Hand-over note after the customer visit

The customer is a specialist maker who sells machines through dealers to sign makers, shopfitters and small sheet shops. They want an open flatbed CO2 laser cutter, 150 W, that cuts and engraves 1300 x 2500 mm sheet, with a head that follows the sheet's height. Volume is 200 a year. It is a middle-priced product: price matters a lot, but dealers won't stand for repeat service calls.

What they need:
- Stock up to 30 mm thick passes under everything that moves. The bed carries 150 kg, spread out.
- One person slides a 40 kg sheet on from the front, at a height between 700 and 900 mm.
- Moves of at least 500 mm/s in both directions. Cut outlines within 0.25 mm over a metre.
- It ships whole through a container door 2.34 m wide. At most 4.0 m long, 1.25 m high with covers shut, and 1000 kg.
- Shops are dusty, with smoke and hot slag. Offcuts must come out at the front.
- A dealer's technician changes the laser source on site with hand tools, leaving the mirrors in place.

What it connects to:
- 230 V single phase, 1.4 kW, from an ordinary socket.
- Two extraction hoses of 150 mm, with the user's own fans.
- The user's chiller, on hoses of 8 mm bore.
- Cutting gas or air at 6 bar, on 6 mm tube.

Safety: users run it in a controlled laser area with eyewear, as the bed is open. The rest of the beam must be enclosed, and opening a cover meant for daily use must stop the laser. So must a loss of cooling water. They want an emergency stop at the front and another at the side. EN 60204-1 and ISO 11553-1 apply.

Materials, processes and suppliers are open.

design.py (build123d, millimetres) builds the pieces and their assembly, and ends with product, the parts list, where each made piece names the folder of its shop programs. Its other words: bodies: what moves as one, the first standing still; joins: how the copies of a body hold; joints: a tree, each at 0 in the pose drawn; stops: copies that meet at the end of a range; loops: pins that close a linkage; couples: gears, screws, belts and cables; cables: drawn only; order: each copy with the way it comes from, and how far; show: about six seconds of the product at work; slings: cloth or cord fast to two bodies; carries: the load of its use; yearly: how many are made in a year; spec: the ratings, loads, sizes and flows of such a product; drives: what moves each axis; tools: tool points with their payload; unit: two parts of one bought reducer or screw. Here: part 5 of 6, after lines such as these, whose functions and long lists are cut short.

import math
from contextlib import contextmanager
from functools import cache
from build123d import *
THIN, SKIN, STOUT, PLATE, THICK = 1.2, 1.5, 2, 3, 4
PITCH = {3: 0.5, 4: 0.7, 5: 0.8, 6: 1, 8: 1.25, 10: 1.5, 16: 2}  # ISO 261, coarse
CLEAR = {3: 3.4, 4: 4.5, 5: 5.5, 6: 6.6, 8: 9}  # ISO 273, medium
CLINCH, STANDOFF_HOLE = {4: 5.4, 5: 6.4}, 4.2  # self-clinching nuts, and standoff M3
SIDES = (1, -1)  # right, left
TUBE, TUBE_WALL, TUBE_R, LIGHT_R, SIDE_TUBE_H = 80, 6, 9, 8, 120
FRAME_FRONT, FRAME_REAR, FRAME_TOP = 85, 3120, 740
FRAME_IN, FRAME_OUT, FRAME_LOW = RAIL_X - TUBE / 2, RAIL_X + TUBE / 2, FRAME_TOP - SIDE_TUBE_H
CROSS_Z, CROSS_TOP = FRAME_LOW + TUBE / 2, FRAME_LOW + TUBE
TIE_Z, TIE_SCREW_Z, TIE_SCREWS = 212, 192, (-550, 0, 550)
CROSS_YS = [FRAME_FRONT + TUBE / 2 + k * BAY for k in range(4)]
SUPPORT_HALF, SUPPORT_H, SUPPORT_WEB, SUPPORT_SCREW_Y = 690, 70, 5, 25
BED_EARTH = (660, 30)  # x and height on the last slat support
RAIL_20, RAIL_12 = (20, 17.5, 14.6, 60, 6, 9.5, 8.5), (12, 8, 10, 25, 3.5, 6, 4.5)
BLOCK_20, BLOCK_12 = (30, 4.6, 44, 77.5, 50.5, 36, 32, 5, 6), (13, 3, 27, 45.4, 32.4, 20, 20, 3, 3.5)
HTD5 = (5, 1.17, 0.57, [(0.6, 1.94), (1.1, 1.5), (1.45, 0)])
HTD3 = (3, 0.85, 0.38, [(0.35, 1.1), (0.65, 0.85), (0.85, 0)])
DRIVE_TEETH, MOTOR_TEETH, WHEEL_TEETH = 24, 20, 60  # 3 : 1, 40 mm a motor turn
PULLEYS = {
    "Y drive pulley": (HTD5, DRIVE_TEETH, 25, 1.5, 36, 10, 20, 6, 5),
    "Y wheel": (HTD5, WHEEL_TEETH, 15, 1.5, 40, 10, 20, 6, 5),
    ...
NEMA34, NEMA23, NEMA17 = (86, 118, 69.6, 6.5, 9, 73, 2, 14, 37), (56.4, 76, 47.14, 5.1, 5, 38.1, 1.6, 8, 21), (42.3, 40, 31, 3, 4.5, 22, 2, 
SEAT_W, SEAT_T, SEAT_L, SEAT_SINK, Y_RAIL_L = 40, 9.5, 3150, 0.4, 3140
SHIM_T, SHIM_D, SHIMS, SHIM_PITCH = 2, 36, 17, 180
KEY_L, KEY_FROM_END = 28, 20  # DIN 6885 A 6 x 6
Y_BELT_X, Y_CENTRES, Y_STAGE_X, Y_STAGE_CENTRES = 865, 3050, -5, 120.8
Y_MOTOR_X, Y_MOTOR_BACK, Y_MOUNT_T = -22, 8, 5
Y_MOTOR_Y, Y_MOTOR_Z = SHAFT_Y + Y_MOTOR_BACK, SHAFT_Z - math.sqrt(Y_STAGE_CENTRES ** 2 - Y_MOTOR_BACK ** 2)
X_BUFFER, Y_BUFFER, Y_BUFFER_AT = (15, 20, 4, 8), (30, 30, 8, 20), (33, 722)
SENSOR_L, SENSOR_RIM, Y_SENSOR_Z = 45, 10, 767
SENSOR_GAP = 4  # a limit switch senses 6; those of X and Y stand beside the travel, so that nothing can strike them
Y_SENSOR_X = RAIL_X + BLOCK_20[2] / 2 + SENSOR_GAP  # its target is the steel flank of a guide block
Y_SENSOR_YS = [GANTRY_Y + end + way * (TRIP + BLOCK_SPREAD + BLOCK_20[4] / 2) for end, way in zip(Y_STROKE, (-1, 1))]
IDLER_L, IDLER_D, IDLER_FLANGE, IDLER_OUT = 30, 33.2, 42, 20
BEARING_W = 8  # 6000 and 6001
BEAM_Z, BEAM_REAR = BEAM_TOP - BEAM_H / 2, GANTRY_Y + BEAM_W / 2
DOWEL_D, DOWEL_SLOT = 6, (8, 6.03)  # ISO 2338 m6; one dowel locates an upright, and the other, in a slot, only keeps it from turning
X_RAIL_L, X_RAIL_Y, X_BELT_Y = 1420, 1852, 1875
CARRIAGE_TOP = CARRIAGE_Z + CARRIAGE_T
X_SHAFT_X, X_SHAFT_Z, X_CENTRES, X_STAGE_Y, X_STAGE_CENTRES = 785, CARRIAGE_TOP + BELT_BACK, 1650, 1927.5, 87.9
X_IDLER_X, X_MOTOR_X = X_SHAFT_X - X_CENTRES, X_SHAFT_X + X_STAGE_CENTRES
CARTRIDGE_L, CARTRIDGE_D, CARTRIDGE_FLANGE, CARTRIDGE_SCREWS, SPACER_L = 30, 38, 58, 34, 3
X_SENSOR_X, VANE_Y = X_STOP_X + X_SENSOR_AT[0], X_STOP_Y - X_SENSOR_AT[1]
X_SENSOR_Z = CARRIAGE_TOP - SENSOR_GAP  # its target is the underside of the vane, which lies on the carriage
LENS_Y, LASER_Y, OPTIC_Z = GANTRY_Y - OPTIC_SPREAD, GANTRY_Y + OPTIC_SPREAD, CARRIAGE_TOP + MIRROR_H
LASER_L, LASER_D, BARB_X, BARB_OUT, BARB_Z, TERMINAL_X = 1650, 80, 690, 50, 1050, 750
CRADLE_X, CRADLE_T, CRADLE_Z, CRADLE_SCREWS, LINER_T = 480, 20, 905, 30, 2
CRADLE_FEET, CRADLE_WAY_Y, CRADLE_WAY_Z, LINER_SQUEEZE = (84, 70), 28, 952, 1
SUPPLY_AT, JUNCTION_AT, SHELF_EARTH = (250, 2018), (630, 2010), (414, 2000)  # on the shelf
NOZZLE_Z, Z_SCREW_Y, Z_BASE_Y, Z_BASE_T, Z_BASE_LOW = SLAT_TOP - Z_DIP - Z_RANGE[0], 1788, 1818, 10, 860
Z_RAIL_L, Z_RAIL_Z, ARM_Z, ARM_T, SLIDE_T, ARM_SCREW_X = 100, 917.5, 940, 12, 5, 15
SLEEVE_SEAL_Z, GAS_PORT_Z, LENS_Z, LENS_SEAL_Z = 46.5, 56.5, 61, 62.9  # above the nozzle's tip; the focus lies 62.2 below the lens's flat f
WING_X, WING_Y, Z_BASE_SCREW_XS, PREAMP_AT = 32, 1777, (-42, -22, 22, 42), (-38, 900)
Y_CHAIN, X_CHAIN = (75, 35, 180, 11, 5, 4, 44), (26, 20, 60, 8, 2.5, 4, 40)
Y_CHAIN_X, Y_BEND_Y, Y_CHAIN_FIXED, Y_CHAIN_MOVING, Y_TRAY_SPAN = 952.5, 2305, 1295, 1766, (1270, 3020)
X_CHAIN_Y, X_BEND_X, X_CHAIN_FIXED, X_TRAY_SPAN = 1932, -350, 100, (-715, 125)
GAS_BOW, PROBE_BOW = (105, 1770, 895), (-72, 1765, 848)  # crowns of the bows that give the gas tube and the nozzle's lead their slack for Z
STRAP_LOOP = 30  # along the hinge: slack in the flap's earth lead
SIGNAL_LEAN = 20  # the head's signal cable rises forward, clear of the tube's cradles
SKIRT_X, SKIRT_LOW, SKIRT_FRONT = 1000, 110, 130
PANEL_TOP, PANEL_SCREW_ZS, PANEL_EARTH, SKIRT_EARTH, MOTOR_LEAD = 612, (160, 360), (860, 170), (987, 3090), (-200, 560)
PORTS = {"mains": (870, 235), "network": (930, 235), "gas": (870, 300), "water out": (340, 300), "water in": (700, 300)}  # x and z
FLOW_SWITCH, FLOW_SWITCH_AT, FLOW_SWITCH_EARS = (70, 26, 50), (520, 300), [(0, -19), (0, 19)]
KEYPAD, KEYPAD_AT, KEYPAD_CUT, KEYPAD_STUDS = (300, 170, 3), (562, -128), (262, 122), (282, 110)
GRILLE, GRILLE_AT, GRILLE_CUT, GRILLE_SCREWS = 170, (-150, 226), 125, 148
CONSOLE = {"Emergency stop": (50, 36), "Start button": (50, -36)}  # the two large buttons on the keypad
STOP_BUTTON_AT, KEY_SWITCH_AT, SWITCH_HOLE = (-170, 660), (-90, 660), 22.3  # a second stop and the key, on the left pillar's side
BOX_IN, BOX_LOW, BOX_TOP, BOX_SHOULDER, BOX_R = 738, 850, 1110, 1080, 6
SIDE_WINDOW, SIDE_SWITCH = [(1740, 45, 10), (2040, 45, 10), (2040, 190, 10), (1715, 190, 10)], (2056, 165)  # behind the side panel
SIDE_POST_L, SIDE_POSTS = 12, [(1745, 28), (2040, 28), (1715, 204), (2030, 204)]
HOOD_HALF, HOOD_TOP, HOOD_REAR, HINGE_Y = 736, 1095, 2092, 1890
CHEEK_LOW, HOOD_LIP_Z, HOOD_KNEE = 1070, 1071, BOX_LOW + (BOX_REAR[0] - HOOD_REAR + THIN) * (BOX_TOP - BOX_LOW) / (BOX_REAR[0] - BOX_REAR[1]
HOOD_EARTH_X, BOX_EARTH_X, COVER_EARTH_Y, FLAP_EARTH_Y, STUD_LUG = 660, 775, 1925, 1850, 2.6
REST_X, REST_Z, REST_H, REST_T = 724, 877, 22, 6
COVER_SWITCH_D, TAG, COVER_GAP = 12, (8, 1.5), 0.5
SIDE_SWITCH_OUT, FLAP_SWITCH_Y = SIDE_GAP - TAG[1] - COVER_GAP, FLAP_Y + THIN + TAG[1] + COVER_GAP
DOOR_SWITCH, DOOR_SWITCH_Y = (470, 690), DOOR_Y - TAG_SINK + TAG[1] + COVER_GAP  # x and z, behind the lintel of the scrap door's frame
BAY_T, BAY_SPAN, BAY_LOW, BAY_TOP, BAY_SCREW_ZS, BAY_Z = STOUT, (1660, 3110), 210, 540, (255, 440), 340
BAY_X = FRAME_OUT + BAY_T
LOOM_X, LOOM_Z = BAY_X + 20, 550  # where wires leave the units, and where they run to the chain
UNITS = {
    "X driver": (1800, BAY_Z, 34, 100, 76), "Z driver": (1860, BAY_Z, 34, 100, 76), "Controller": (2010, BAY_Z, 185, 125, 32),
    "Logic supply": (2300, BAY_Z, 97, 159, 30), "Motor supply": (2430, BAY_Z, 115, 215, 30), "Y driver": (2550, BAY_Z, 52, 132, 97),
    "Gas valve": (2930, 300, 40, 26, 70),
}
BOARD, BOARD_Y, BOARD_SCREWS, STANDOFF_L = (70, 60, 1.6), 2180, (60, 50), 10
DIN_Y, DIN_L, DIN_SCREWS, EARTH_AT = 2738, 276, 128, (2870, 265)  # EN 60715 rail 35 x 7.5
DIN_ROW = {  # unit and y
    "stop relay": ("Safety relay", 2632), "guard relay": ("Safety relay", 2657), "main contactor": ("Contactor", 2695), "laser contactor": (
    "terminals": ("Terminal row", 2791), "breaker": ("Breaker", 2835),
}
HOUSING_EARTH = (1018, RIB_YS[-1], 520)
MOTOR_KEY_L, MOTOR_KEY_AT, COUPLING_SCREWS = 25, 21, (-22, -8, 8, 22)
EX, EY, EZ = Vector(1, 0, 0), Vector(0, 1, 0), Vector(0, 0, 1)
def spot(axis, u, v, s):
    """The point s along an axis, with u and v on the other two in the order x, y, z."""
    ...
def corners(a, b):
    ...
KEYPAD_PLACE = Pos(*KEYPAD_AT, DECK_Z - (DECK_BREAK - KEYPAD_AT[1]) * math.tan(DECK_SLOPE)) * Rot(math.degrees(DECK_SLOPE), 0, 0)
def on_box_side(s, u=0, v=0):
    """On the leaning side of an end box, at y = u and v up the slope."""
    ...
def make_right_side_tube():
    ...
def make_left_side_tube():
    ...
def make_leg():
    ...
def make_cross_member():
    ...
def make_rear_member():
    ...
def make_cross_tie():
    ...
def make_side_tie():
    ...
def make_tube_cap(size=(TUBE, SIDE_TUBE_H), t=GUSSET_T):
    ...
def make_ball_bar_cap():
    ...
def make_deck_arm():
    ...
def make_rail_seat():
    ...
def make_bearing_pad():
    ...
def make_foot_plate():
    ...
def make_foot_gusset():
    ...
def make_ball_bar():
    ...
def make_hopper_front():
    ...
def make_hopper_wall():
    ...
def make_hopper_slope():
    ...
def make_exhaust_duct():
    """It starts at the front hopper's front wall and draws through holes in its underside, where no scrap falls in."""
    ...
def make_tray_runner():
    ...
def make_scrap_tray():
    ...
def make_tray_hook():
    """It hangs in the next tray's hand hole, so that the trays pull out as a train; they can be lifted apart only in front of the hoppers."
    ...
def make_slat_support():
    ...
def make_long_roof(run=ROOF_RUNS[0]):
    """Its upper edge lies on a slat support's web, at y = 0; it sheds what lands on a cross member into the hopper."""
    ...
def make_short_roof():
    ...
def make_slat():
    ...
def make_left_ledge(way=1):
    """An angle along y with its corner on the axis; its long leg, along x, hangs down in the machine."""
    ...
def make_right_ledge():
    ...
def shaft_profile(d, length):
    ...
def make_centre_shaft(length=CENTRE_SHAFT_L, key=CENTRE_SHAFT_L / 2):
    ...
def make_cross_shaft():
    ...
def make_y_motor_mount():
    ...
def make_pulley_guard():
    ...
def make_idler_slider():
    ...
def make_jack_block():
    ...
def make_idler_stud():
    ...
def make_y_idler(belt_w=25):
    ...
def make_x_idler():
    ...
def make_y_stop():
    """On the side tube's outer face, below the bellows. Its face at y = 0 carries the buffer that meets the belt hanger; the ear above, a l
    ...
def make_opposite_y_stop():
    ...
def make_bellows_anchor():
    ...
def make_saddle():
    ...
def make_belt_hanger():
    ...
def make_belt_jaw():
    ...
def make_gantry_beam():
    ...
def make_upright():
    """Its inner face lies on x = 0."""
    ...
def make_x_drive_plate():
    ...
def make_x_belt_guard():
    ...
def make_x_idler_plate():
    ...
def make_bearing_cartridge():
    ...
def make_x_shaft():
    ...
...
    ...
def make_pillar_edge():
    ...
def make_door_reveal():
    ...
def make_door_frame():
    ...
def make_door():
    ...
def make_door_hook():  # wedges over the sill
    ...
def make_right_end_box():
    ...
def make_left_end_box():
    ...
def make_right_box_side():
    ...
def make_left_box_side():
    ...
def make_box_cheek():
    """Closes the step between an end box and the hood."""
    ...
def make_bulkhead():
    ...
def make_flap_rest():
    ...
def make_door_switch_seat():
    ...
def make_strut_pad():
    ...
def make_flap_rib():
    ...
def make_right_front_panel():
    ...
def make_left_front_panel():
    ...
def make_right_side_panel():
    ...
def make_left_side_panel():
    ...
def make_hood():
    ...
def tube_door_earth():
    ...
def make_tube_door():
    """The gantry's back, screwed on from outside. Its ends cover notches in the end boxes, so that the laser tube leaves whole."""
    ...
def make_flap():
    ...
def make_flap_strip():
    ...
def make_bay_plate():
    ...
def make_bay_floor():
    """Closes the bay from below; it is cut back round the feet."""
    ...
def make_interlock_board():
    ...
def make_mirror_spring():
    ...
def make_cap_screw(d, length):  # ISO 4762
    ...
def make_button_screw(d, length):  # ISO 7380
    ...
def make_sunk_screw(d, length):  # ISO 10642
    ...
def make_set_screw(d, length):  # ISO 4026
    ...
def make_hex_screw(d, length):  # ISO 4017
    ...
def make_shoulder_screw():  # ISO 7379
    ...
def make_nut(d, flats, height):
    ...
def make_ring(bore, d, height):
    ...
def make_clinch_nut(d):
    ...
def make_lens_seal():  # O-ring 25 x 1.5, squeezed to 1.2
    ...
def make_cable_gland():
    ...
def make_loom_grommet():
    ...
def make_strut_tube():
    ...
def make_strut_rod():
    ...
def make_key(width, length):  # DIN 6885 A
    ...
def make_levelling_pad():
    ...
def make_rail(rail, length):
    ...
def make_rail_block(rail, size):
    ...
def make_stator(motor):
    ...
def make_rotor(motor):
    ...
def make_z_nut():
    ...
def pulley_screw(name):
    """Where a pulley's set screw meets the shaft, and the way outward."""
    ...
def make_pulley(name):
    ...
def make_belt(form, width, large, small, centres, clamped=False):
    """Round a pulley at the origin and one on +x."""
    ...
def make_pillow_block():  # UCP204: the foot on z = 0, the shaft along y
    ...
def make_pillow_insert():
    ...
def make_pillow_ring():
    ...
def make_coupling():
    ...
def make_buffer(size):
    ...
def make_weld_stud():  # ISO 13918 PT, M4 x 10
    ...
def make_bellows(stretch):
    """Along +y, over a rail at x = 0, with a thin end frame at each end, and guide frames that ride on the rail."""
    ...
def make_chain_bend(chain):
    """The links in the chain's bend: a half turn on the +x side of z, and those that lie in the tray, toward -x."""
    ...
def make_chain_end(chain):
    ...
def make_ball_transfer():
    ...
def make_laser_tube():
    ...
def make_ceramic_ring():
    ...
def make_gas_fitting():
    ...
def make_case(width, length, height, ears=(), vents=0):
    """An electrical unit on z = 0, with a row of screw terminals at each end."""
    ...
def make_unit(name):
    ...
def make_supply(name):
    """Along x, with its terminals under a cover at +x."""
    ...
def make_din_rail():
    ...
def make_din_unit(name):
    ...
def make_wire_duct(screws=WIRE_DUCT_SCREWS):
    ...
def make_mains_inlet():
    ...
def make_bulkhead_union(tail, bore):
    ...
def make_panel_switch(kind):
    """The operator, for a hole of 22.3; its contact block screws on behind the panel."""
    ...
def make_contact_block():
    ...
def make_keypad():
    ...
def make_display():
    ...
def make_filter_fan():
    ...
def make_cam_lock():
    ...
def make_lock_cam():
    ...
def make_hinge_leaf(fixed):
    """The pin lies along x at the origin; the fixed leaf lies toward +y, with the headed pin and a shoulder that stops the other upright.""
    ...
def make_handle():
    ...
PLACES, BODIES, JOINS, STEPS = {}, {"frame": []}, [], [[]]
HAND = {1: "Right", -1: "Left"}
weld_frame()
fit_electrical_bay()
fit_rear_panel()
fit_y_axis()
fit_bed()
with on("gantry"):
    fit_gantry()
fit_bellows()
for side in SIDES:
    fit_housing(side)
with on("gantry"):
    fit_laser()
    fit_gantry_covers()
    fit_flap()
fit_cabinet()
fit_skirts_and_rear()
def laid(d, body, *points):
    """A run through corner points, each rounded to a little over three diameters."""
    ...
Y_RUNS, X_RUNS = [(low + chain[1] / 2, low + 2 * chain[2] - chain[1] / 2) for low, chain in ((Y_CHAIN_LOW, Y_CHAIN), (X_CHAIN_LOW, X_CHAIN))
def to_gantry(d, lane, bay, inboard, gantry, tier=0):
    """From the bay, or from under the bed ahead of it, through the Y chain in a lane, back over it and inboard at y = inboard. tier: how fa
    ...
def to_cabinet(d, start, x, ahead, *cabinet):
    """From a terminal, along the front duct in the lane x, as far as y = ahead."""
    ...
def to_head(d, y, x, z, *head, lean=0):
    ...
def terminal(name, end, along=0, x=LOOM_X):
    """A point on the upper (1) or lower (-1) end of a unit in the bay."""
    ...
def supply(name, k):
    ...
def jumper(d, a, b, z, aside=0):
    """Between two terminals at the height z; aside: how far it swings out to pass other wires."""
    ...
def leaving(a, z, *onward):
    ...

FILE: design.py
def harness():
    board = lambda along, end: (FRAME_OUT + STANDOFF_L + 6, BOARD_Y + along, BAY_Z + end * BOARD[1] / 2)
    port = lambda name, depth=30: (PORTS[name][0], FRAME_REAR + SKIN - depth, PORTS[name][1])
    junction = lambda v, z: (JUNCTION_AT[0] + 35, JUNCTION_AT[1] + v, z)
    from_left = lambda v, u: [(JUNCTION_AT[0] + u, lead_y + v, CRADLE_WAY_Z), (JUNCTION_AT[0] + u, 2000, 920), (JUNCTION_AT[0] + u, 2000, 893)]
    side_switch = lambda s: [(on_box_side(s, *SIDE_SWITCH) * Pos(0, 0, SIDE_SWITCH_OUT - SENSOR_L)).position, (s * 833, SIDE_SWITCH[0], 995)]
    switch = lambda p, dz: (46.5 - SKIRT_X, p[0], p[1] + dz)
    console = lambda name, dx: tuple((KEYPAD_PLACE * Pos(*CONSOLE[name], 0) * Pos(dx, 0, -45)).position)
    keypad, door = (KEYPAD_PLACE * Pos(0, KEYPAD_CUT[1] / 2 - 1, -20)).position, (tube_door_earth() * Pos(5, 0, -THIN - 1.5)).position
    stop, start = console("Emergency stop", -8), console("Start button", -8)
    hood_lug, box_lug, strap = HOOD_TOP - THIN - STUD_LUG, BOX_TOP - SKIN - STUD_LUG, CHEEK_LOW - 6
    strap_loop = lambda y, way: [(HOOD_EARTH_X - STRAP_LOOP, y + way * d, strap) for d in (5, 17)]
    rib_lug = lambda dz: (HOUSING_EARTH[0], HOUSING_EARTH[1] - STUD_LUG, HOUSING_EARTH[2] + dz)
    bed_lug = (BED_EARTH[0] + 5, CROSS_YS[-1] + SUPPORT_SCREW_Y - SUPPORT_WEB + 1, CROSS_TOP + BED_EARTH[1])
    flow = lambda dx, y=FRAME_REAR - 38, dz=0: (FLOW_SWITCH_AT[0] + dx, y, FLOW_SWITCH_AT[1] + dz)
    y_limit = lambda y, z: [(Y_SENSOR_X + SENSOR_L, y, Y_SENSOR_Z), (900, y, Y_SENSOR_Z), (900, y, z)]
    to_controller = lambda u: [(900, UNITS["Controller"][0] + u, 559), (900, UNITS["Controller"][0] + u, 455), *leaving(terminal("Controller", 1, u), 455)[::-1]]
    x_limit = lambda s, x: [(s * X_SENSOR_X, VANE_Y, X_SENSOR_Z - SENSOR_L), (s * X_SENSOR_X, VANE_Y, 905), (x, VANE_Y, 905)]
    sensor_z, on_ties = ARM_Z + ARM_T / 2 + SENSOR_GAP + SENSOR_L, TIE_Z + TUBE / 2 + 6
    lead_y, hose_y, under, tabs = LASER_Y - CRADLE_WAY_Y, LASER_Y + CRADLE_WAY_Y, FRAME_LOW - 5, port("mains", 32)
    black, grey, green, hose = "black rubber", "grey plastic", "green plastic", "black silicone"
    runs = [
        # mains and earth
        (8, black, laid(8, "frame", tabs, (870, DIN_ROW["breaker"][1], 235), terminal("breaker", -1, x=870))),
        (3, green, laid(3, "frame", (*tabs[:2], 242), (870, 2930, 242), (BAY_X + 2, 2905, EARTH_AT[1]), (BAY_X + 2, EARTH_AT[0] + 5, EARTH_AT[1]))),
        (3, green, laid(3, "frame", (BAY_X + 2, EARTH_AT[0], EARTH_AT[1] - 5), (BAY_X + 4, EARTH_AT[0], 225), (BAY_X + 4, 3020, 225), (PANEL_EARTH[0], 3070, 220), (PANEL_EARTH[0], 3070, PANEL_EARTH[1] + 5),
                        (PANEL_EARTH[0], FRAME_REAR - 1, PANEL_EARTH[1] + 5))),
        (3, green, laid(3, "frame", (PANEL_EARTH[0] + 5, FRAME_REAR - 2, PANEL_EARTH[1]), (920, FRAME_REAR - 4, PANEL_EARTH[1]), (965, SKIRT_EARTH[1], 130), (SKIRT_EARTH[0] - 5, SKIRT_EARTH[1], 128), (SKIRT_EARTH[0] - 5, SKIRT_EARTH[1], SKIRT_LOW + 2.5))),
        (8, black, jumper(8, terminal("breaker", 1, 9), terminal("main contactor", 1), 440)),
        (6, black, jumper(6, terminal("breaker", 1, -9), terminal("terminals", 1, -5), 415)),
        (6, black, jumper(6, terminal("terminals", -1), supply("Logic supply", 6), 140, -10)),
        (6, black, jumper(6, terminal("main contactor", -1), supply("Motor supply", 8), 152)),
        (6, black, jumper(6, terminal("main contactor", -1, x=870), terminal("laser contactor", -1, x=870), 270)),
        (8, black, to_gantry(8, -7, leaving(terminal("laser contactor", -1, x=895), 232, (930, 2692, 232), (930, 2692, 430), (944, 2692, 490)), 1890,
                             [(739, 1890, BARB_Z), (739, 1944, BARB_Z - 14), (739, 1944, 915), (739, 2062, 915), (SUPPLY_AT[0] + 142, 2062, 915)])),
        (3, green, laid(3, "gantry", (SUPPLY_AT[0] + 142, 2030, 915), (SHELF_EARTH[0], 2030, 915), (SHELF_EARTH[0], 2030, 855), (SHELF_EARTH[0], SHELF_EARTH[1] + 5, 855))),
        (3, green, laid(3, "gantry", door, (door.X + 15, door.Y, door.Z), (door.X + 15, 2082, 900), (door.X, SHELF_EARTH[1], 885), (door.X, SHELF_EARTH[1], 854))),
        (3, green, laid(3, "gantry", (SHELF_EARTH[0], SHELF_EARTH[1] - 5, 855), (SHELF_EARTH[0], 1953, 855), (SHELF_EARTH[0], 1953, 1078), *leaving((HOOD_EARTH_X - 5, COVER_EARTH_Y, hood_lug), 1078)[::-1])),
        *[(3, green, laid(3, "gantry", *leaving((s * (HOOD_EARTH_X + 5), COVER_EARTH_Y, hood_lug), strap), *leaving((s * (BOX_EARTH_X - 5), COVER_EARTH_Y, box_lug), strap)[::-1])) for s in SIDES],
        (3, green, [*laid(3, "gantry", *leaving((HOOD_EARTH_X, COVER_EARTH_Y - 5, hood_lug), strap, *strap_loop(COVER_EARTH_Y, -1))),
                    *laid(3, "flap", *leaving((HOOD_EARTH_X, FLAP_EARTH_Y + 5, hood_lug), strap, *strap_loop(FLAP_EARTH_Y, 1))[::-1])]),
        (3, green, laid(3, "frame", *leaving((BAY_X + 2, EARTH_AT[0], EARTH_AT[1] + 5), 290, (BAY_X + 2, 2893, 305), (BAY_X + 2, 2893, 445), (HOUSING_EARTH[0], 2940, 490), rib_lug(-30), rib_lug(-5)))),
        (3, green, laid(3, "frame", rib_lug(5), rib_lug(25), (1000, 2945, 595), (bed_lug[0], 2945, 595), (bed_lug[0], CROSS_YS[-1] + 65, bed_lug[2]), bed_lug)),
        # 48 V and step signals to the drivers
        *[(6, "red plastic", jumper(6, supply("Motor supply", k), terminal(f"{axis} driver", -1, x=x), z)) for axis, k, x, z in (("Y", 2, 880, 185), ("X", 1, LOOM_X, 121), ("Z", 0, LOOM_X, 128))],
        *[(5, grey, jumper(5, terminal("Controller", 1, u), terminal(f"{axis} driver", 1, v), z)) for axis, u, v, z in (("X", -50, 0, 505), ("Z", -70, 0, 495), ("Y", 10, -10, 510))],
        # motors
        (9, black, laid(9, "frame", terminal("Y driver", 1, x=915), (915, 2550, 570), (915, 2900, 570), (720, 2900, 570), (600, 3060, under), (-100, 3060, under),
                        spot("y", *MOTOR_LEAD, 3060), spot("y", *MOTOR_LEAD, Y_MOTOR_Y), (Y_MOTOR_X - NEMA34[1], Y_MOTOR_Y, MOTOR_LEAD[1]))),
        (7, black, to_gantry(7, -28, [terminal("X driver", 1, x=902)], 1795, [(X_MOTOR_X, 1795, BARB_Z), (X_MOTOR_X, 1795, 995), (X_MOTOR_X, BEAM_REAR - NEMA23[1], 995)])),
        (6, black, to_gantry(6, -21, [terminal("Z driver", 1, x=902), (902, 1860, 430), (912, 1860, 480)], 1850, [(722, 1850, BARB_Z), (722, 1925, BARB_Z), (722, 1925, X_RUNS[0]), (0, 1925, X_RUNS[0])])
         + to_head(6, 1925, 45, 1052, (45, Z_SCREW_Y, 1052), (0, Z_SCREW_Y, 1052), (0, Z_SCREW_Y, CARRIAGE_TOP + NEMA17[1]))),
        # 24 V, stop circuit and fans
        (5, "red plastic", jumper(5, supply("Logic supply", 1), terminal("Controller", -1, 60), 222)),
        (4, "red plastic", laid(4, "frame", *leaving(supply("Logic supply", 0), 235, (LOOM_X, 2230, 235), (LOOM_X, 2230, 400), (*board(12, 1)[:2], 400), board(12, 1)))),
        (5, grey, to_cabinet(5, terminal("stop relay", -1, -4), 880, 118, (880, 118, under), (-900, 118, under), (-900, KEY_SWITCH_AT[0], under), (-900, KEY_SWITCH_AT[0], 650), switch(KEY_SWITCH_AT, -10))),
        (5, grey, laid(5, "frame", switch(KEY_SWITCH_AT, 10), (-920, KEY_SWITCH_AT[0], 670), (-920, STOP_BUTTON_AT[0], 670), switch(STOP_BUTTON_AT, 10))),
        (5, grey, laid(5, "frame", switch(STOP_BUTTON_AT, -10), (-890, STOP_BUTTON_AT[0], 650), (-890, STOP_BUTTON_AT[0], under), (-890, 108, under), (540, 108, under), (540, stop[1], under), *leaving(stop, under)[::-1])),
        (5, grey, jumper(5, console("Emergency stop", 8), console("Start button", 8), 670)),
        (5, grey, to_cabinet(5, terminal("stop relay", -1, 5, 870), 886, 108, (886, 108, under), (886, start[1], under), *leaving(start, under)[::-1])),
        (4, "red plastic", jumper(4, supply("Logic supply", 4), terminal("guard relay", -1, x=870), 165, 12)),
        *[(3, grey, jumper(3, terminal(a, 1, x=x), terminal(b, 1, x=x), 420)) for a, b, x in (("stop relay", "main contactor", 890), ("guard relay", "laser contactor", 900), ("stop relay", "guard relay", 915))],
        (4, grey, jumper(4, terminal("stop relay", 1, x=874), terminal("Controller", 1, 30), 485)),
        (4, grey, jumper(4, terminal("guard relay", 1, x=846), board(0, 1), 455)),
        (4, grey, to_cabinet(4, supply("Logic supply", 3), 874.5, 60, (975, -20, 240), (975, GRILLE_AT[0] + 61, 240))),
        (4, grey, to_cabinet(4, supply("Logic supply", 2), 869.5, 128, (869.5, 128, under), (-920, 128, under), (-920, 128, 240), (-975, -20, 240), (-975, GRILLE_AT[0] + 61, 240))),
        # keypad, network, switches and valve
        (6, grey, to_cabinet(6, terminal("Controller", -1, -55), 863, 98, (863, 98, under), (keypad.X, 98, under), (keypad.X, 0, under), (keypad.X, 0, keypad.Z), keypad)),
        (6, "blue plastic", laid(6, "frame", *leaving(terminal("Controller", -1, 20), 195, (940, 2030, 195), (940, 2200, 120), (940, 2850, 120), (930, 3000, 235), port("network")))),
        (4, black, laid(4, "frame", *y_limit(Y_SENSOR_YS[0], 559), *to_controller(-30))),
        (4, black, laid(4, "frame", *y_limit(Y_SENSOR_YS[1], 639), (836, Y_SENSOR_YS[1], 639), (836, Y_SENSOR_YS[1], 559), (900, 2880, 559), *to_controller(-10))),
        (4, grey, laid(4, "frame", *leaving(flow(20, 3100, FLOW_SWITCH[1] / 2), 548, (720, 2920, 548), (856, 2920, 548), (856, 2920, 465), (840, 2860, 465)), *leaving(board(-12, 1), 465)[::-1])),
        (4, grey, jumper(4, terminal("Gas valve", -1, 12), terminal("Controller", -1, 45), 134, 10)),
        (5, grey, jumper(5, board(-12, -1), terminal("Controller", -1, 75), 245)),
        # the scrap door's switch: above the other cables in the front duct, and below them under the first cross member
        (4, black, laid(4, "frame", *leaving(terminal("guard relay", -1, x=925), 205, (925, 1800, 205), (877, 1640, 182), (877, 138, 182), (877, 138, under - 9), (845, 138, under - 9), (845, -190, under - 9)),
                        (845, -190, DOOR_SWITCH[1]), spot("y", *DOOR_SWITCH, -190), spot("y", *DOOR_SWITCH, DOOR_SWITCH_Y + SENSOR_L))),
        # signals on the gantry
        (8, black, to_gantry(8, 1.5, leaving(terminal("Controller", 1, 50), 440, (954, 2060, 440)), 1905, [(830, 1905, BARB_Z), (830, 1975, 1076), (830, 1975, 880), (720, 2012, 880), junction(2, 880)])),
        (5, grey, to_gantry(5, -14.5, leaving(board(12, -1), 255, (918, 2192, 255)), 1915, [(845, 1915, BARB_Z + 8), (845, 1970, 1070), (845, 1970, 880), (845, 2022, 880), junction(12, 880)], tier=8)),
        (5, "yellow plastic", to_gantry(5, 1.5, [terminal("guard relay", 1, x=930)], 1925, [(853, 1925, BARB_Z + 8), (853, 1970, 1070), (853, 1970, 872), (853, 2030, 872), junction(20, 872)], tier=8)),
        (5, grey, laid(5, "gantry", (JUNCTION_AT[0] - 35, 2020, 875), (560, 2020, 875), (560, 2070, 875), (SUPPLY_AT[0] + 142, 2070, 875))),
        (4, black, laid(4, "gantry", *x_limit(1, 805), (805, VANE_Y, 1066), (805, 1972, 1066), (805, 1972, 870), (700, 1990, 870), junction(-20, 870))),
        (4, black, laid(4, "gantry", *x_limit(-1, -790), (-790, VANE_Y, 1048), (-775, 1955, 1048), (-775, 1955, CRADLE_WAY_Z), (-700, lead_y - 2.5, CRADLE_WAY_Z), *from_left(-2.5, 0))),
        (4, black, laid(4, "gantry", (REST_X, FLAP_SWITCH_Y + SENSOR_L, REST_Z), (REST_X, 1722, REST_Z), (815, 1722, REST_Z), (815, 1722, 1066), (815, 1972, 1066), (815, 1972, 862), (700, 1990, 862), junction(-20, 862))),
        (4, black, laid(4, "gantry", *side_switch(1), (833, SIDE_SWITCH[0], 862), (700, 2034, 862), junction(24, 862))),
        (4, black, laid(4, "gantry", *side_switch(-1), (-833, SIDE_SWITCH[0], CRADLE_WAY_Z), (-833, lead_y + 2.5, CRADLE_WAY_Z), *from_left(2.5, -20))),
        (5, black, laid(5, "gantry", (JUNCTION_AT[0] - 20, JUNCTION_AT[1] - 32, X_RUNS[0]), (JUNCTION_AT[0] - 20, 1939, X_RUNS[0]), (0, 1939, X_RUNS[0]))
         + to_head(5, 1939, 38, 1040, (38, 1808, 1040), (-55, 1807, 1040), (-55, 1807, 965), (-46, 1808, 945), (-46, 1808, PREAMP_AT[1] + 20), lean=SIGNAL_LEAN)),
        # on the head
        (3, black, laid(3, "carriage", (WING_X, WING_Y, sensor_z), (WING_X, WING_Y, 1033), (-36, WING_Y, 1033), (-53, 1797, 1028), (-53, 1797, 962), (PREAMP_AT[0], 1797, 942), (PREAMP_AT[0], 1797, PREAMP_AT[1] + 20))),
        (2.5, "orange plastic", [["carriage", [PREAMP_AT[0], 1800, 880], [0, 0, -1]], ["carriage", list(PROBE_BOW), [0, -1, 0]], ["lens slide", [-14, LENS_Y, NOZZLE_Z + 19], [1, 0, 0]]]),
        (2, "red plastic", [["carriage", [PREAMP_AT[0] - 6, 1800, 920], [0, 0, 1]], *laid(2, "lens slide", (-44, 1800, 962), (-44, 1800, 970), (-WING_X, WING_Y, 970), (-WING_X, WING_Y, ARM_Z + ARM_T / 2))]),
        # high voltage and its return
        (6, "red silicone", laid(6, "gantry", (SUPPLY_AT[0] + 142, 2060, 928), (TERMINAL_X, 2060, 928), (TERMINAL_X, LASER_Y, 928), (TERMINAL_X, LASER_Y, OPTIC_Z - 58))),
        (4, black, laid(4, "gantry", (SUPPLY_AT[0] - 142, 2060, 928), (70, 2060, 928), (70, 2060, 856), (-TERMINAL_X, 2060, 856), (-TERMINAL_X, LASER_Y, 900), (-TERMINAL_X, LASER_Y, OPTIC_Z - 58))),
        # cooling water: in at the anode's end, and back through the flow switch, which so sees a hose that has come off
        (12, hose, to_gantry(12, 12.5, [port("water in"), port("water in", 110), (743, 2850, on_ties), (743, 1570, on_ties), (743, 1570, 460)], LASER_Y - BARB_OUT, [(BARB_X + 30, LASER_Y - BARB_OUT, BARB_Z)])),
        (12, hose, to_gantry(12, 25, [flow(FLOW_SWITCH[0] / 2), flow(110), flow(110, 3000), (730, 2800, on_ties), (730, 1590, on_ties), (730, 1590, 460)], 2045,
                             [(845, 2045, BARB_Z), (845, 2045, CRADLE_WAY_Z), (650, 2045, CRADLE_WAY_Z), (560, hose_y, CRADLE_WAY_Z), (-505, hose_y, CRADLE_WAY_Z), (-560, 2054, 965),
                              (-615, LASER_Y + BARB_OUT, BARB_Z), (30 - BARB_X, LASER_Y + BARB_OUT, BARB_Z)])),
        (12, hose, laid(12, "frame", flow(-FLOW_SWITCH[0] / 2), flow(-90), flow(-90, 2990), spot("y", *PORTS["water out"], 2990), port("water out"))),
        # cutting gas
        (6, "blue plastic", laid(6, "frame", port("gas"), (870, 2950, 300))),
        (6, "black plastic", to_gantry(6, -14.5, [(885, 2910, 300), (885, 2882, 300), (935, 2882, 300)], 1870, [(730, 1870, BARB_Z), (730, X_CHAIN_Y, BARB_Z - 12), (730, X_CHAIN_Y, X_RUNS[0]), (0, X_CHAIN_Y, X_RUNS[0])])
         + to_head(6, X_CHAIN_Y, 55, 1040, (55, 1800, 1040), (55, 1800, 960)) + [["carriage", list(GAS_BOW), [0, -0.8, -0.6]], ["lens slide", [38, LENS_Y, NOZZLE_Z + GAS_PORT_Z], [-1, 0, 0]]]),
        *[(Y_CHAIN[1], "black plastic", [[body, [Y_CHAIN_X + s * 20, y + Y_CHAIN[6] / 2, z], [0, 1, 0]], ["Y chain", [Y_CHAIN_X + s * 20, Y_BEND_Y, z], [0, 1, 0]]])
          for body, y, z in zip(("frame", "gantry"), (Y_CHAIN_FIXED, Y_CHAIN_MOVING), Y_RUNS) for s in SIDES],
        *[(X_CHAIN[1], "black plastic", [[body, [x - X_CHAIN[6] / 2, X_CHAIN_Y, z], [-1, 0, 0]], ["X chain", [X_BEND_X, X_CHAIN_Y, z], [-1, 0, 0]]]) for body, x, z in zip(("gantry", "carriage"), (X_CHAIN_FIXED, 0), X_RUNS)],
    ]
    return [{"d": d, "finish": finish, "through": through} for d, finish, through in runs]


# ---------------------------------------------------------------- assembly

def copies(name, piece):
    return [place * piece for place in PLACES[name]]


if __name__ == "__main__":
    assembly = Compound(children=[
        *copies("Front bellows", make_bellows("Front")),  # Front bellows
        *copies("Rear bellows", make_bellows("Rear")),  # Rear bellows
        *copies("Leg", make_leg()),  # Leg
        *copies("Cross tie", make_cross_tie()),  # Cross tie
        *copies("Side tie", make_side_tie()),  # Side tie
        *copies("Foot gusset", make_foot_gusset()),  # Foot gusset
        *copies("Foot plate", make_foot_plate()),  # Foot plate
        *copies("Right side tube", make_right_side_tube()),  # Right side tube
        *copies("Seat shim", make_ring(CLEAR[5], SHIM_D, SHIM_T)),  # Seat shim
        *copies("Rail seat", make_rail_seat()),  # Rail seat
        *copies("Tube cap", make_tube_cap()),  # Tube cap
        *copies("Deck arm", make_deck_arm()),  # Deck arm
        *copies("Tray runner", make_tray_runner()),  # Tray runner
        *copies("Left side tube", make_left_side_tube()),  # Left side tube
        *copies("Cross member", make_cross_member()),  # Cross member
        *copies("Rear member", make_rear_member()),  # Rear member
        *copies("Ball bar", make_ball_bar()),  # Ball bar
        *copies("Ball bar cap", make_ball_bar_cap()),  # Ball bar cap
        *copies("Bearing pad", make_bearing_pad()),  # Bearing pad
        *copies("Hopper front", make_hopper_front()),  # Hopper front
        *copies("Hopper slope", make_hopper_slope()),  # Hopper slope
        *copies("Hopper wall", make_hopper_wall()),  # Hopper wall
        *copies("Exhaust duct", make_exhaust_duct()),  # Exhaust duct
        *copies("Levelling pad", make_levelling_pad()),  # Levelling pad
        *copies("Bay plate", make_bay_plate()),  # Bay plate
        *copies("Interlock board", make_interlock_board()),  # Interlock board
        *copies("X driver", make_unit("X driver")),  # X driver
        *copies("Z driver", make_unit("Z driver")),  # Z driver
        *copies("Controller", make_unit("Controller")),  # Controller
        *copies("Logic supply", make_supply("Logic supply")),  # Logic supply
        *copies("Motor supply", make_supply("Motor supply")),  # Motor supply
        *copies("Y driver", make_unit("Y driver")),  # Y driver
        *copies("Flow switch", make_case(*FLOW_SWITCH, FLOW_SWITCH_EARS)),  # Flow switch
        *copies("Gas valve", make_unit("Gas valve")),  # Gas valve
        *copies("DIN rail", make_din_rail()),  # DIN rail
        *copies("Earth lug", make_ring(4.3, 10, 1)),  # Earth lug
        *copies("Weld stud", make_weld_stud()),  # Weld stud
        *copies("Contactor", make_din_unit("Contactor")),  # Contactor
        *copies("Safety relay", make_din_unit("Safety relay")),  # Safety relay
        *copies("Terminal row", make_din_unit("Terminal row")),  # Terminal row
        *copies("Breaker", make_din_unit("Breaker")),  # Breaker
        *copies("Wire duct", make_wire_duct()),  # Wire duct
        *copies("Front duct", make_wire_duct(TIE_SCREWS)),  # Front duct
        *copies("Bay floor", make_bay_floor()),  # Bay floor
        *copies("Rear panel", make_rear_panel()),  # Rear panel
        *copies("Cable gland", make_cable_gland()),  # Cable gland
        *copies("Mains inlet", make_mains_inlet()),  # Mains inlet
        *copies("Network socket", make_bulkhead_union(12, 8)),  # Network socket
        *copies("Gas union", make_bulkhead_union(12, 6)),  # Gas union
        *copies("Water union", make_bulkhead_union(9, 6)),  # Water union
        *copies("Y rail", make_rail(RAIL_20, Y_RAIL_L)),  # Y rail
        *copies("Y block", make_rail_block(RAIL_20, BLOCK_20)),  # Y block
        *copies("Y stop", make_y_stop()),  # Y stop
        *copies("Opposite Y stop", make_opposite_y_stop()),  # Opposite Y stop
        *copies("Bellows anchor", make_bellows_anchor()),  # Bellows anchor
        *copies("Y buffer", make_buffer(Y_BUFFER)),  # Y buffer
        *copies("Buffer", make_buffer(X_BUFFER)),  # Buffer
        *copies("Limit switch", make_ring(0, 8, SENSOR_L)),  # Limit switch
        *copies("Idler slider", make_idler_slider()),  # Idler slider
        *copies("Idler stud", make_idler_stud()),  # Idler stud
        *copies("Y idler", make_y_idler()),  # Y idler
        *copies("Bearing 6000 inner", make_ring(10, 15.1, BEARING_W)),  # Bearing 6000 inner
        *copies("Bearing 6000 outer", make_ring(15.2, 26, BEARING_W)),  # Bearing 6000 outer
        *copies("End washer", make_ring(6.4, 14, SPACER_L)),  # End washer
        *copies("Idler sleeve", make_ring(10.1, 14, IDLER_L - 2 * BEARING_W)),  # Idler sleeve
        *copies("Jack block", make_jack_block()),  # Jack block
        *copies("Y motor mount", make_y_motor_mount()),  # Y motor mount
        *copies("Y stator", make_stator(NEMA34)),  # Y stator
        *copies("Y rotor", make_rotor(NEMA34)),  # Y rotor
        *copies("Key 5x25", make_key(5, MOTOR_KEY_L)),  # Key 5x25
        *copies("Y pinion", make_pulley("Y pinion")),  # Y pinion
        *copies("Centre shaft", make_centre_shaft()),  # Centre shaft
        *copies("Key 6x28", make_key(6, KEY_L)),  # Key 6x28
        *copies("Y wheel", make_pulley("Y wheel")),  # Y wheel
        *copies("Pillow block", make_pillow_block()),  # Pillow block
        *copies("Pillow insert", make_pillow_insert()),  # Pillow insert
        *copies("Pillow ring", make_pillow_ring()),  # Pillow ring
        *copies("Coupling", make_coupling()),  # Coupling
        *copies("Cross shaft", make_cross_shaft()),  # Cross shaft
        *copies("Y drive pulley", make_pulley("Y drive pulley")),  # Y drive pulley
        *copies("Y motor belt", make_belt(HTD5, 15, WHEEL_TEETH, MOTOR_TEETH, Y_STAGE_CENTRES)),  # Y motor belt
        *copies("Y belt", make_belt(HTD5, 25, DRIVE_TEETH, DRIVE_TEETH, Y_CENTRES, clamped=True)),  # Y belt
        *copies("Pulley guard", make_pulley_guard()),  # Pulley guard
        *copies("Scrap tray", make_scrap_tray()),  # Scrap tray
        *copies("Tray hook", make_tray_hook()),  # Tray hook
        *copies("Right ledge", make_right_ledge()),  # Right ledge
        *copies("Left ledge", make_left_ledge()),  # Left ledge
        *copies("Slat support", make_slat_support()),  # Slat support
        *copies("Long roof", make_long_roof()),  # Long roof
        *copies("Short roof", make_short_roof()),  # Short roof
        *copies("Slat", make_slat()),  # Slat
        *copies("Ball transfer", make_ball_transfer()),  # Ball transfer
        *copies("Gantry beam", make_gantry_beam()),  # Gantry beam
        *copies("X rail", make_rail(RAIL_20, X_RAIL_L)),  # X rail
        *copies("X block", make_rail_block(RAIL_20, BLOCK_20)),  # X block
        *copies("X stop", make_x_stop()),  # X stop
        *copies("Dowel 6x20", make_round((shaft_profile(DOWEL_D, 20), []))),  # Dowel 6x20
        *copies("Saddle", make_saddle()),  # Saddle
        *copies("Belt hanger", make_belt_hanger()),  # Belt hanger
        *copies("Upright", make_upright()),  # Upright
        *copies("X drive plate", make_x_drive_plate()),  # X drive plate
        *copies("Bearing cartridge", make_bearing_cartridge()),  # Bearing cartridge
        *copies("Bearing 6001 inner", make_ring(12, 17.1, BEARING_W)),  # Bearing 6001 inner
        *copies("Bearing 6001 outer", make_ring(17.2, 28, BEARING_W)),  # Bearing 6001 outer
        *copies("Shaft sleeve", make_ring(12.1, 16, CARTRIDGE_L - 2 * BEARING_W)),  # Shaft sleeve
        *copies("X shaft", make_x_shaft()),  # X shaft
        *copies("X stator", make_stator(NEMA23)),  # X stator
        *copies("X rotor", make_rotor(NEMA23)),  # X rotor
        *copies("X pinion", make_pulley("X pinion")),  # X pinion
        *copies("Spacer ring", make_ring(12.1, 16, SPACER_L)),  # Spacer ring
        *copies("X drive pulley", make_pulley("X drive pulley")),  # X drive pulley
        *copies("X wheel", make_pulley("X wheel")),  # X wheel
        *copies("X idler plate", make_x_idler_plate()),  # X idler plate
        *copies("X idler", make_x_idler()),  # X idler
        *copies("X motor belt", make_belt(HTD3, 9, WHEEL_TEETH, MOTOR_TEETH, X_STAGE_CENTRES)),  # X motor belt
        *copies("X belt guard", make_x_belt_guard()),  # X belt guard
        *copies("X vane", make_x_vane()),  # X vane
        *copies("Z base", make_z_base()),  # Z base
        *copies("Z rail", make_rail(RAIL_12, Z_RAIL_L)),  # Z rail
        *copies("Z block", make_rail_block(RAIL_12, BLOCK_12)),  # Z block
        *copies("Height sensor box", make_case(20, 40, 24, [(0, 26), (0, -26)])),  # Height sensor box
        *copies("Lens arm", make_lens_arm()),  # Lens arm
        *copies("Slide plate", make_slide_plate()),  # Slide plate
        *copies("Z nut", make_z_nut()),  # Z nut
        *copies("Red pointer", make_ring(0, 8, 30)),  # Red pointer
        *copies("Lens barrel", make_lens_barrel()),  # Lens barrel
        *copies("Lens holder", make_lens_holder()),  # Lens holder
        *copies("Focus sleeve", make_focus_sleeve()),  # Focus sleeve
        *copies("Focus nut", make_focus_nut()),  # Focus nut
        *copies("Lens", make_ring(0, 25, 3)),  # Lens
        *copies("Lens seal", make_lens_seal()),  # Lens seal
        *copies("Lock ring", make_lock_ring()),  # Lock ring
        *copies("Ceramic ring", make_ceramic_ring()),  # Ceramic ring
        *copies("Nozzle", make_nozzle()),  # Nozzle
        *copies("Gas fitting", make_gas_fitting()),  # Gas fitting
        *copies("Carriage plate", make_carriage_plate()),  # Carriage plate
        *copies("Beam tube", make_beam_tube()),  # Beam tube
        *copies("Mirror block", make_mirror_block()),  # Mirror block
        *copies("Mirror plate", make_mirror_plate()),  # Mirror plate
        *copies("Mirror", make_ring(0, 30, 3)),  # Mirror
        *copies("Adjuster", make_adjuster()),  # Adjuster
        *copies("Mirror spring", make_mirror_spring()),  # Mirror spring
        *copies("Z stator", make_stator(NEMA17)),  # Z stator
        *copies("Z screw", make_rotor(NEMA17)),  # Z screw
        *copies("X chain end", make_chain_end(X_CHAIN)),  # X chain end
        *copies("X belt", make_belt(HTD5, 15, DRIVE_TEETH, DRIVE_TEETH, X_CENTRES, clamped=True)),  # X belt
        *copies("Belt jaw", make_belt_jaw()),  # Belt jaw
        *copies("Right front housing", make_right_front_housing()),  # Right front housing
        *copies("Right rear housing", make_right_rear_housing()),  # Right rear housing
        *copies("Right rib", make_right_rib()),  # Right rib
        *copies("Right nose", make_right_nose()),  # Right nose
        *copies("Right tail", make_right_tail()),  # Right tail
        *copies("Nose cheek", make_nose_cheek()),  # Nose cheek
        *copies("Tail cheek", make_tail_cheek()),  # Tail cheek
        *copies("Rib arm", make_rib_arm()),  # Rib arm
        *copies("Top bar", make_top_bar()),  # Top bar
        *copies("Right tail floor", make_right_tail_floor()),  # Right tail floor
        *copies("Y chain tray", make_y_chain_tray()),  # Y chain tray
        *copies("Drip pan", make_drip_pan()),  # Drip pan
        *copies("Loom grommet", make_loom_grommet()),  # Loom grommet
        *copies("Waist strip", make_waist_strip()),  # Waist strip
        *copies("Waist end", make_waist_end()),  # Waist end
        *copies("Y chain end", make_chain_end(Y_CHAIN)),  # Y chain end
        *copies("Left front housing", make_left_front_housing()),  # Left front housing
        *copies("Left rear housing", make_left_rear_housing()),  # Left rear housing
        *copies("Left rib", make_left_rib()),  # Left rib
        *copies("Left nose", make_left_nose()),  # Left nose
        *copies("Left tail", make_left_tail()),  # Left tail
        *copies("Left tail floor", make_left_tail_floor()),  # Left tail floor
        *copies("Tube shelf", make_tube_shelf()),  # Tube shelf
        *copies("X chain tray", make_x_chain_tray()),  # X chain tray
        *copies("X chain bend", make_chain_bend(X_CHAIN)),  # X chain bend
        *copies("Cradle base", make_cradle_base()),  # Cradle base
        *copies("Tube cradle", make_tube_cradle()),  # Tube cradle
        *copies("Laser supply", make_case(130, 284, 90, corners(70, 296), vents=24)),  # Laser supply
        *copies("Junction box", make_case(70, 64, 40, [(0, 38), (0, -38)])),  # Junction box
        *copies("Chain bracket", make_chain_bracket()),  # Chain bracket
        *copies("Y chain bend", make_chain_bend(Y_CHAIN)),  # Y chain bend
        *copies("Laser tube", make_laser_tube()),  # Laser tube
        *copies("Cradle liner", make_ring(LASER_D - LINER_SQUEEZE, LASER_D + 2 * LINER_T + LINER_SQUEEZE, CRADLE_T)),  # Cradle liner
        *copies("Cradle cap", make_cradle_cap()),  # Cradle cap
        *copies("Right end box", make_right_end_box()),  # Right end box
        *copies("Right box side", make_right_box_side()),  # Right box side
        *copies("Bulkhead", make_bulkhead()),  # Bulkhead
        *copies("Box cheek", make_box_cheek()),  # Box cheek
        *copies("Flap rest", make_flap_rest()),  # Flap rest
        *copies("Strut pad", make_strut_pad()),  # Strut pad
        *copies("Right front panel", make_right_front_panel()),  # Right front panel
        *copies("Cover switch", make_ring(0, COVER_SWITCH_D, SENSOR_L)),  # Cover switch

        *copies("Switch nut", make_nut(COVER_SWITCH_D, 17, 4)),  # Switch nut
        *copies("Right side panel", make_right_side_panel()),  # Right side panel
        *copies("Coded tag", make_ring(0, *TAG)),  # Coded tag
        *copies("Left end box", make_left_end_box()),  # Left end box
        *copies("Left box side", make_left_box_side()),  # Left box side
        *copies("Left front panel", make_left_front_panel()),  # Left front panel
        *copies("Left side panel", make_left_side_panel()),  # Left side panel
        *copies("Hood", make_hood()),  # Hood
        *copies("Tube door", make_tube_door()),  # Tube door
        *copies("Flap", make_flap()),  # Flap
        *copies("Flap rib", make_flap_rib()),  # Flap rib
        *copies("Strut tube", make_strut_tube()),  # Strut tube
        *copies("Strut rod", make_strut_rod()),  # Strut rod
        *copies("Shoulder screw", make_shoulder_screw()),  # Shoulder screw
        *copies("Flap strip", make_flap_strip()),  # Flap strip
        *copies("Handle", make_handle()),  # Handle
        *copies("Hinge fixed leaf", make_hinge_leaf(fixed=True)),  # Hinge fixed leaf
        *copies("Hinge moving leaf", make_hinge_leaf(fixed=False)),  # Hinge moving leaf
        *copies("Deck", make_deck()),  # Deck
        *copies("Fascia", make_fascia()),  # Fascia
        *copies("Door reveal", make_door_reveal()),  # Door reveal
        *copies("Door frame", make_door_frame()),  # Door frame
        *copies("Door switch seat", make_door_switch_seat()),  # Door switch seat
        *copies("Cap cheek", make_cap_cheek()),  # Cap cheek
        *copies("Pillar edge", make_pillar_edge()),  # Pillar edge
        *copies("Right pillar", make_right_pillar()),  # Right pillar
        *copies("Left pillar", make_left_pillar()),  # Left pillar
        *copies("Filter fan", make_filter_fan()),  # Filter fan
        *copies("Emergency stop", make_panel_switch("mushroom")),  # Emergency stop
        *copies("Emergency stop contacts", make_contact_block()),  # Emergency stop contacts
        *copies("Start button", make_panel_switch("button")),  # Start button
        *copies("Start button contacts", make_contact_block()),  # Start button contacts
        *copies("Key switch", make_panel_switch("key")),  # Key switch
        *copies("Key switch contacts", make_contact_block()),  # Key switch contacts
        *copies("Keypad", make_keypad()),  # Keypad
        *copies("Display", make_display()),  # Display
        *copies("Door", make_door()),  # Door
        *copies("Door hook", make_door_hook()),  # Door hook
        *copies("Cam lock", make_cam_lock()),  # Cam lock
        *copies("Lock cam", make_lock_cam()),  # Lock cam
        *copies("Right skirt", make_right_skirt()),  # Right skirt
        *copies("Left skirt", make_left_skirt()),  # Left skirt
        *copies("Rear cover", make_rear_cover()),  # Rear cover
        *copies("Cover beam", make_cover_beam()),  # Cover beam
        *copies("Button screw M3x4", make_button_screw(3, 4)),  # Button screw M3x4
        *copies("Button screw M3x6", make_button_screw(3, 6)),  # Button screw M3x6
        *copies("Button screw M4x10", make_button_screw(4, 10)),  # Button screw M4x10
        *copies("Button screw M4x6", make_button_screw(4, 6)),  # Button screw M4x6
        *copies("Button screw M4x8", make_button_screw(4, 8)),  # Button screw M4x8
        *copies("Button screw M5x10", make_button_screw(5, 10)),  # Button screw M5x10
        *copies("Button screw M5x8", make_button_screw(5, 8)),  # Button screw M5x8
        *copies("Cap screw M10x30", make_cap_screw(10, 30)),  # Cap screw M10x30
        *copies("Cap screw M3x10", make_cap_screw(3, 10)),  # Cap screw M3x10
        *copies("Cap screw M3x14", make_cap_screw(3, 14)),  # Cap screw M3x14
        *copies("Cap screw M3x30", make_cap_screw(3, 30)),  # Cap screw M3x30
        *copies("Cap screw M3x8", make_cap_screw(3, 8)),  # Cap screw M3x8
        *copies("Cap screw M4x14", make_cap_screw(4, 14)),  # Cap screw M4x14
        *copies("Cap screw M4x16", make_cap_screw(4, 16)),  # Cap screw M4x16
        *copies("Cap screw M4x20", make_cap_screw(4, 20)),  # Cap screw M4x20
        *copies("Cap screw M5x10", make_cap_screw(5, 10)),  # Cap screw M5x10
        *copies("Cap screw M5x16", make_cap_screw(5, 16)),  # Cap screw M5x16
        *copies("Cap screw M5x20", make_cap_screw(5, 20)),  # Cap screw M5x20
        *copies("Cap screw M5x25", make_cap_screw(5, 25)),  # Cap screw M5x25
        *copies("Cap screw M5x40", make_cap_screw(5, 40)),  # Cap screw M5x40
        *copies("Cap screw M6x10", make_cap_screw(6, 10)),  # Cap screw M6x10
        *copies("Cap screw M6x12", make_cap_screw(6, 12)),  # Cap screw M6x12
        *copies("Cap screw M6x16", make_cap_screw(6, 16)),  # Cap screw M6x16
        *copies("Cap screw M6x20", make_cap_screw(6, 20)),  # Cap screw M6x20
        *copies("Cap screw M6x30", make_cap_screw(6, 30)),  # Cap screw M6x30
        *copies("Cap screw M8x30", make_cap_screw(8, 30)),  # Cap screw M8x30
        *copies("Clinch nut M4", make_clinch_nut(4)),  # Clinch nut M4
        *copies("Clinch nut M5", make_clinch_nut(5)),  # Clinch nut M5
        *copies("Hex screw M5x8", make_hex_screw(5, 8)),  # Hex screw M5x8
        *copies("Lock nut M19", make_nut(19, 22, 3)),  # Lock nut M19
        *copies("Nut M16", make_nut(16, 24, 14.8)),  # Nut M16
        *copies("Nut M3", make_nut(3, 5.5, 2.4)),  # Nut M3
        *copies("Nut M4", make_nut(4, 7, 3.2)),  # Nut M4
        *copies("Set screw M4x6", make_set_screw(4, 6)),  # Set screw M4x6
        *copies("Set screw M5x6", make_set_screw(5, 6)),  # Set screw M5x6
        *copies("Set screw M6x35", make_set_screw(6, 35)),  # Set screw M6x35
        *copies("Set screw M6x6", make_set_screw(6, 6)),  # Set screw M6x6
        *copies("Standoff M3x10", make_ring(3, STANDOFF_HOLE, STANDOFF_L)),  # Standoff M3x10
        *copies("Standoff M3x12", make_ring(3, STANDOFF_HOLE, SIDE_POST_L)),  # Standoff M3x12
        *copies("Sunk screw M3x8", make_sunk_screw(3, 8)),  # Sunk screw M3x8
        *copies("Sunk screw M4x12", make_sunk_screw(4, 12)),  # Sunk screw M4x12
        *copies("Sunk screw M5x12", make_sunk_screw(5, 12)),  # Sunk screw M5x12
        *copies("Sunk screw M5x20", make_sunk_screw(5, 20)),  # Sunk screw M5x20
        *copies("Thin nut M16x1.5", make_nut(16, 24, 8)),  # Thin nut M16x1.5
        *copies("Thin nut M4x0.5", make_nut(4, 7, 2.2)),  # Thin nut M4x0.5
        *copies("Thin nut M8x1", make_nut(8, 13, 4)),  # Thin nut M8x1
        *copies("Washer M10", make_ring(10.5, 20, 2)),  # Washer M10
        *copies("Washer M6", make_ring(6.4, 12, 1.6)),  # Washer M6
    ])


def made(material, finish, *names):
    return {name: {"folder": name.lower().replace(" ", "_"), "material": material, "finish": finish} for name in names}


def bought(name, material, finish, grams, threads=(), **more):
    return {"bought": name, "material": material, "finish": finish, "grams": grams, **({"threads": list(threads)} if threads else {}), **more}


def thread(male, d, start, way, length, pitch=None):
    return {"male": male, "d": d, "pitch": pitch or PITCH[d], "from": list(Vector(start)), "to": list(Vector(start) + Vector(way) * length)}


def axial(male, d, pitch, low, high):
    return thread(male, d, (0, 0, low), EZ, high - low, pitch)


def block_threads(size):
    return [thread(False, size[7], (*p, size[0]), -EZ, size[8]) for p in corners(size[5], size[6])]


def pulley_entry(name, grams):
    (pitch, *_), teeth, width, _, hub, _, bore, key, screw = PULLEYS[name]
    seat, way = pulley_screw(name)
    return bought(f"timing pulley HTD {pitch}M, {teeth} teeth, {width} mm belt, bore {bore}" + ", keyway" * bool(key), "aluminium", "aluminium", grams, [thread(False, screw, way * (bore / 2) + EZ * seat.Z, way, (hub - bore) / 2)])


BLACK, WHITE, GREY, SILVER, ANODISED = "#1c1c1e paint", "#eeeeee paint", "#9c9d9f paint", "#cfd0d2 paint", "black anodised"
SCREW_STANDARDS = {"Cap": "ISO4762", "Button": "ISO7380", "Sunk": "ISO10642", "Set": "ISO4026", "Hex": "ISO4017"}
Y_GUIDE, X_GUIDE = [f"profile rail and carriage 20, standard, {length} long, 17.8 kN" for length in (Y_RAIL_L, X_RAIL_L)]
Z_GUIDE = f"profile rail and carriage miniature 12, long, {Z_RAIL_L} long, 3.72 kN"
Y_MOTOR, X_MOTOR = "NEMA stepper motor 34, 86 x 118, keyed shaft 14, 8.5 N m, 48 V 5 A", "NEMA stepper motor 23, 56 x 76, D shaft 8, 1.9 N m, 48 V 2.8 A"
Z_MOTOR, PILLOW = "lead screw stepper motor 17 x 40, Tr8 x 2, 100 long, 48 V 1.7 A", "pillow block UCP204, shaft 20, 33.3 high, bolts 95 apart"
PANEL, STOP_HINGE, STRUT = "laser control panel with display and keys, 24 V 3 W", "die-cast hinge 60 x 90, stops at 90 degrees, for M5", "gas spring with eyes 6/15, stroke 150, length 365, 80 N"
Y_DRAG, X_DRAG = [f"cable drag chain {size}, end pieces with brass inserts M4 and tie combs" for size in ("35 x 75", "20 x 26")]
STOP_UNIT, KEY_UNIT = "emergency stop button 22 mm, 30 mm head, twist release, 2 NC, 24 V 3 A", "panel key switch 22 mm, 2 positions, maintained, 2 NO, 24 V 3 A"
START_UNIT = "industrial push button 22 mm, momentary, 2 NO, 24 V 3 A"

PIECES = {
    **made("mild steel S235", BLACK, "Right side tube", "Left side tube", "Leg", "Cross member", "Rear member", "Cross tie", "Side tie", "Rail seat", "Bearing pad", "Foot plate", "Foot gusset",
           "Ball bar", "Exhaust duct", "Tray runner", "Y motor mount", "Y stop", "Opposite Y stop", "Bellows anchor", "X stop", "Tube shelf", "Chain bracket", "Tube cap", "Ball bar cap", "Deck arm"),
    **made("steel DC01", BLACK, "Hopper front", "Hopper wall", "Hopper slope", "Long roof", "Short roof", "Scrap tray", "Tray hook", "X chain tray", "Cradle base", "Pulley guard", "X belt guard"),
    **made("mild steel S235", SILVER, "Right ledge", "Left ledge", "Bulkhead", "Flap rest", "Strut pad"),
    **made("mild steel S235", WHITE, "Flap rib", "Door switch seat"),
    **made("mild steel S235", "zinc steel", "Idler slider", "Jack block"),
    **made("mild steel S235", "blackened steel", "Slat support"),
    **made("mild steel S235", GREY, "Right rib", "Left rib", "Rib arm", "Top bar"),
    **made("steel DC01", GREY, *[f"{hand} {name}" for hand in HAND.values() for name in ("front housing", "rear housing", "nose", "tail", "tail floor")], "Nose cheek", "Tail cheek", "Y chain tray", "Drip pan",
           "Right front panel", "Left front panel"),
    **made("steel DC01", "#b0b1b3 paint", "Door", "Door hook", "Right side panel", "Left side panel"),
    **made("steel DC01", SILVER, "Right end box", "Left end box", "Right box side", "Left box side", "Box cheek", "Rear cover", "Cover beam"),
    **made("steel DC01", WHITE, "Right skirt", "Left skirt", "Rear panel", "Deck", "Fascia", "Cap cheek", "Right pillar", "Left pillar", "Pillar edge", "Door reveal", "Door frame", "Hood", "Tube door", "Flap"),
    **made("galvanised steel DX51D", "zinc steel", "Bay plate", "Bay floor", "X vane"),
    **made("acrylic", "#2540a8 plastic", "Waist strip", "Waist end", "Flap strip"),
    **made("aluminium 6063-T6", ANODISED, "Slat", "Gantry beam"),
    **made("aluminium 6061-T6", ANODISED, "Saddle", "Belt hanger", "Belt jaw", "Upright", "X drive plate", "X idler plate", "Bearing cartridge", "Y idler", "X idler", "Mirror block", "Mirror plate",
           "Lens barrel", "Beam tube", "Carriage plate", "Z base", "Slide plate", "Lens arm"),
    **made("steel C45", "blackened steel", "Centre shaft", "Cross shaft", "X shaft", "Idler stud"),
    **made("brass C360", "brass", "Adjuster", "Lock ring", "Lens holder", "Focus sleeve", "Focus nut"),
    **made("copper", "copper", "Nozzle"),
    **made("acetal (POM)", "white plastic", "Tube cradle", "Cradle cap"),
    **made("stainless steel 304", "stainless steel", "Mirror spring"),
    **made("FR4", "green plastic", "Interlock board"),
    **{name: {"bought": f"{SCREW_STANDARDS[name.split()[0]]} {name.split()[-1]}"} for name in PLACES if " screw M" in name},
    **{name: {"bought": f"{'ISO4035' if 'Thin' in name else 'ISO4032'} {name.split()[-1]}"} for name in PLACES if name.startswith(("Nut", "Thin nut"))},
    **{f"Bearing {size} {ring}": bought(f"sealed ball bearing {size} 2RS", "bearing steel", "ground steel", grams) for size in (6000, 6001) for ring, grams in (("inner", 6), ("outer", 14))},
    **{name: pulley_entry(name, grams) for name, grams in zip(PULLEYS, (75, 370, 40, 65, 100, 12))},
    "Washer M6": {"bought": "ISO7089 M6"},
    "Washer M10": {"bought": "ISO7089 M10"},
    **{f"Clinch nut M{d}": {"bought": f"CLINCH M{d}"} for d in CLINCH},
    "Lens seal": {"bought": "ORING 25x1.5"},
    "Weld stud": bought("weld stud M4 x 10, ISO 13918 PT, steel 4.8, copper plated", "mild steel S235", "copper plated steel", 0.88, [axial(True, 4, 0.7, 2, 10)]),
    "Shoulder screw": bought("shoulder screw 6 x 10, M5, ISO 7379, 12.9", "alloy steel 12.9", "blackened steel", 5.9, [axial(True, 5, 0.8, -9.5, -2.4)]),
    "Strut tube": bought(STRUT, "mild steel S235", "black paint", 90),
    "Strut rod": bought(STRUT, "steel C35", "chrome", 47),
    "Cable gland": {"bought": "GLAND M16"},
    "Loom grommet": bought("oblong edge grommet 112 x 34, 4 mm panel", "rubber", "black rubber", 10, flexible=True),
    **{f"Standoff M3x{length}": {"bought": f"STANDOFF M3x{length}"} for length in (STANDOFF_L, SIDE_POST_L)},
    "Dowel 6x20": {"bought": "ISO2338 6x20"},
    "Key 6x28": bought("parallel key DIN 6885 A 6 x 6 x 28", "steel C45", "steel", 8),
    "Key 5x25": bought("parallel key DIN 6885 A 5 x 5 x 25", "steel C45", "steel", 5),
    "Spacer ring": bought("spacer ring 12 x 16 x 3", "steel", "steel", 2),
    "Seat shim": bought("laminated shim washer 5.5 x 36 x 2, peels in layers of 0.05", "steel", "steel", 15.5),
    "End washer": bought("spacer ring 6.4 x 14 x 3", "steel", "steel", 2.9),
    "Idler sleeve": bought("spacer ring 10 x 14 x 14", "steel", "steel", 8),
    "Shaft sleeve": bought("spacer ring 12 x 16 x 14", "steel", "steel", 9),
    "Levelling pad": bought("levelling foot, fixed steel base M16 x 48, base 50, 1000 kg", "steel", "blackened steel", 170, [axial(True, 16, 2, 12, 60)]),
    "Y rail": bought(Y_GUIDE, "bearing steel", "ground steel", 6050),
    "Y block": bought(Y_GUIDE, "bearing steel", "ground steel", 300, block_threads(BLOCK_20)),
    "X rail": bought(X_GUIDE, "bearing steel", "ground steel", 3070),
    "X block": bought(X_GUIDE, "bearing steel", "ground steel", 300, block_threads(BLOCK_20)),
    "Z rail": bought(Z_GUIDE, "bearing steel", "ground steel", 62),
    "Z block": bought(Z_GUIDE, "bearing steel", "ground steel", 54, block_threads(BLOCK_12)),
    "Y stator": bought(Y_MOTOR, "laminated steel", "black paint", 2900),
    "Y rotor": bought(Y_MOTOR, "steel", "ground steel", 900),
    "X stator": bought(X_MOTOR, "laminated steel", "black paint", 800),
    "X rotor": bought(X_MOTOR, "steel", "ground steel", 250),
    "Z stator": bought(Z_MOTOR, "laminated steel", "black paint", 230, [thread(False, 3, (*p, 0), -EZ, NEMA17[4]) for p in corners(NEMA17[2], NEMA17[2])]),
    "Z screw": bought(Z_MOTOR, "stainless steel 304", "steel", 80, [axial(True, 8, 2, 3, NEMA17[8])]),
    "Z nut": bought(Z_MOTOR, "brass", "brass", 14, [axial(False, 8, 2, -10, 5)]),
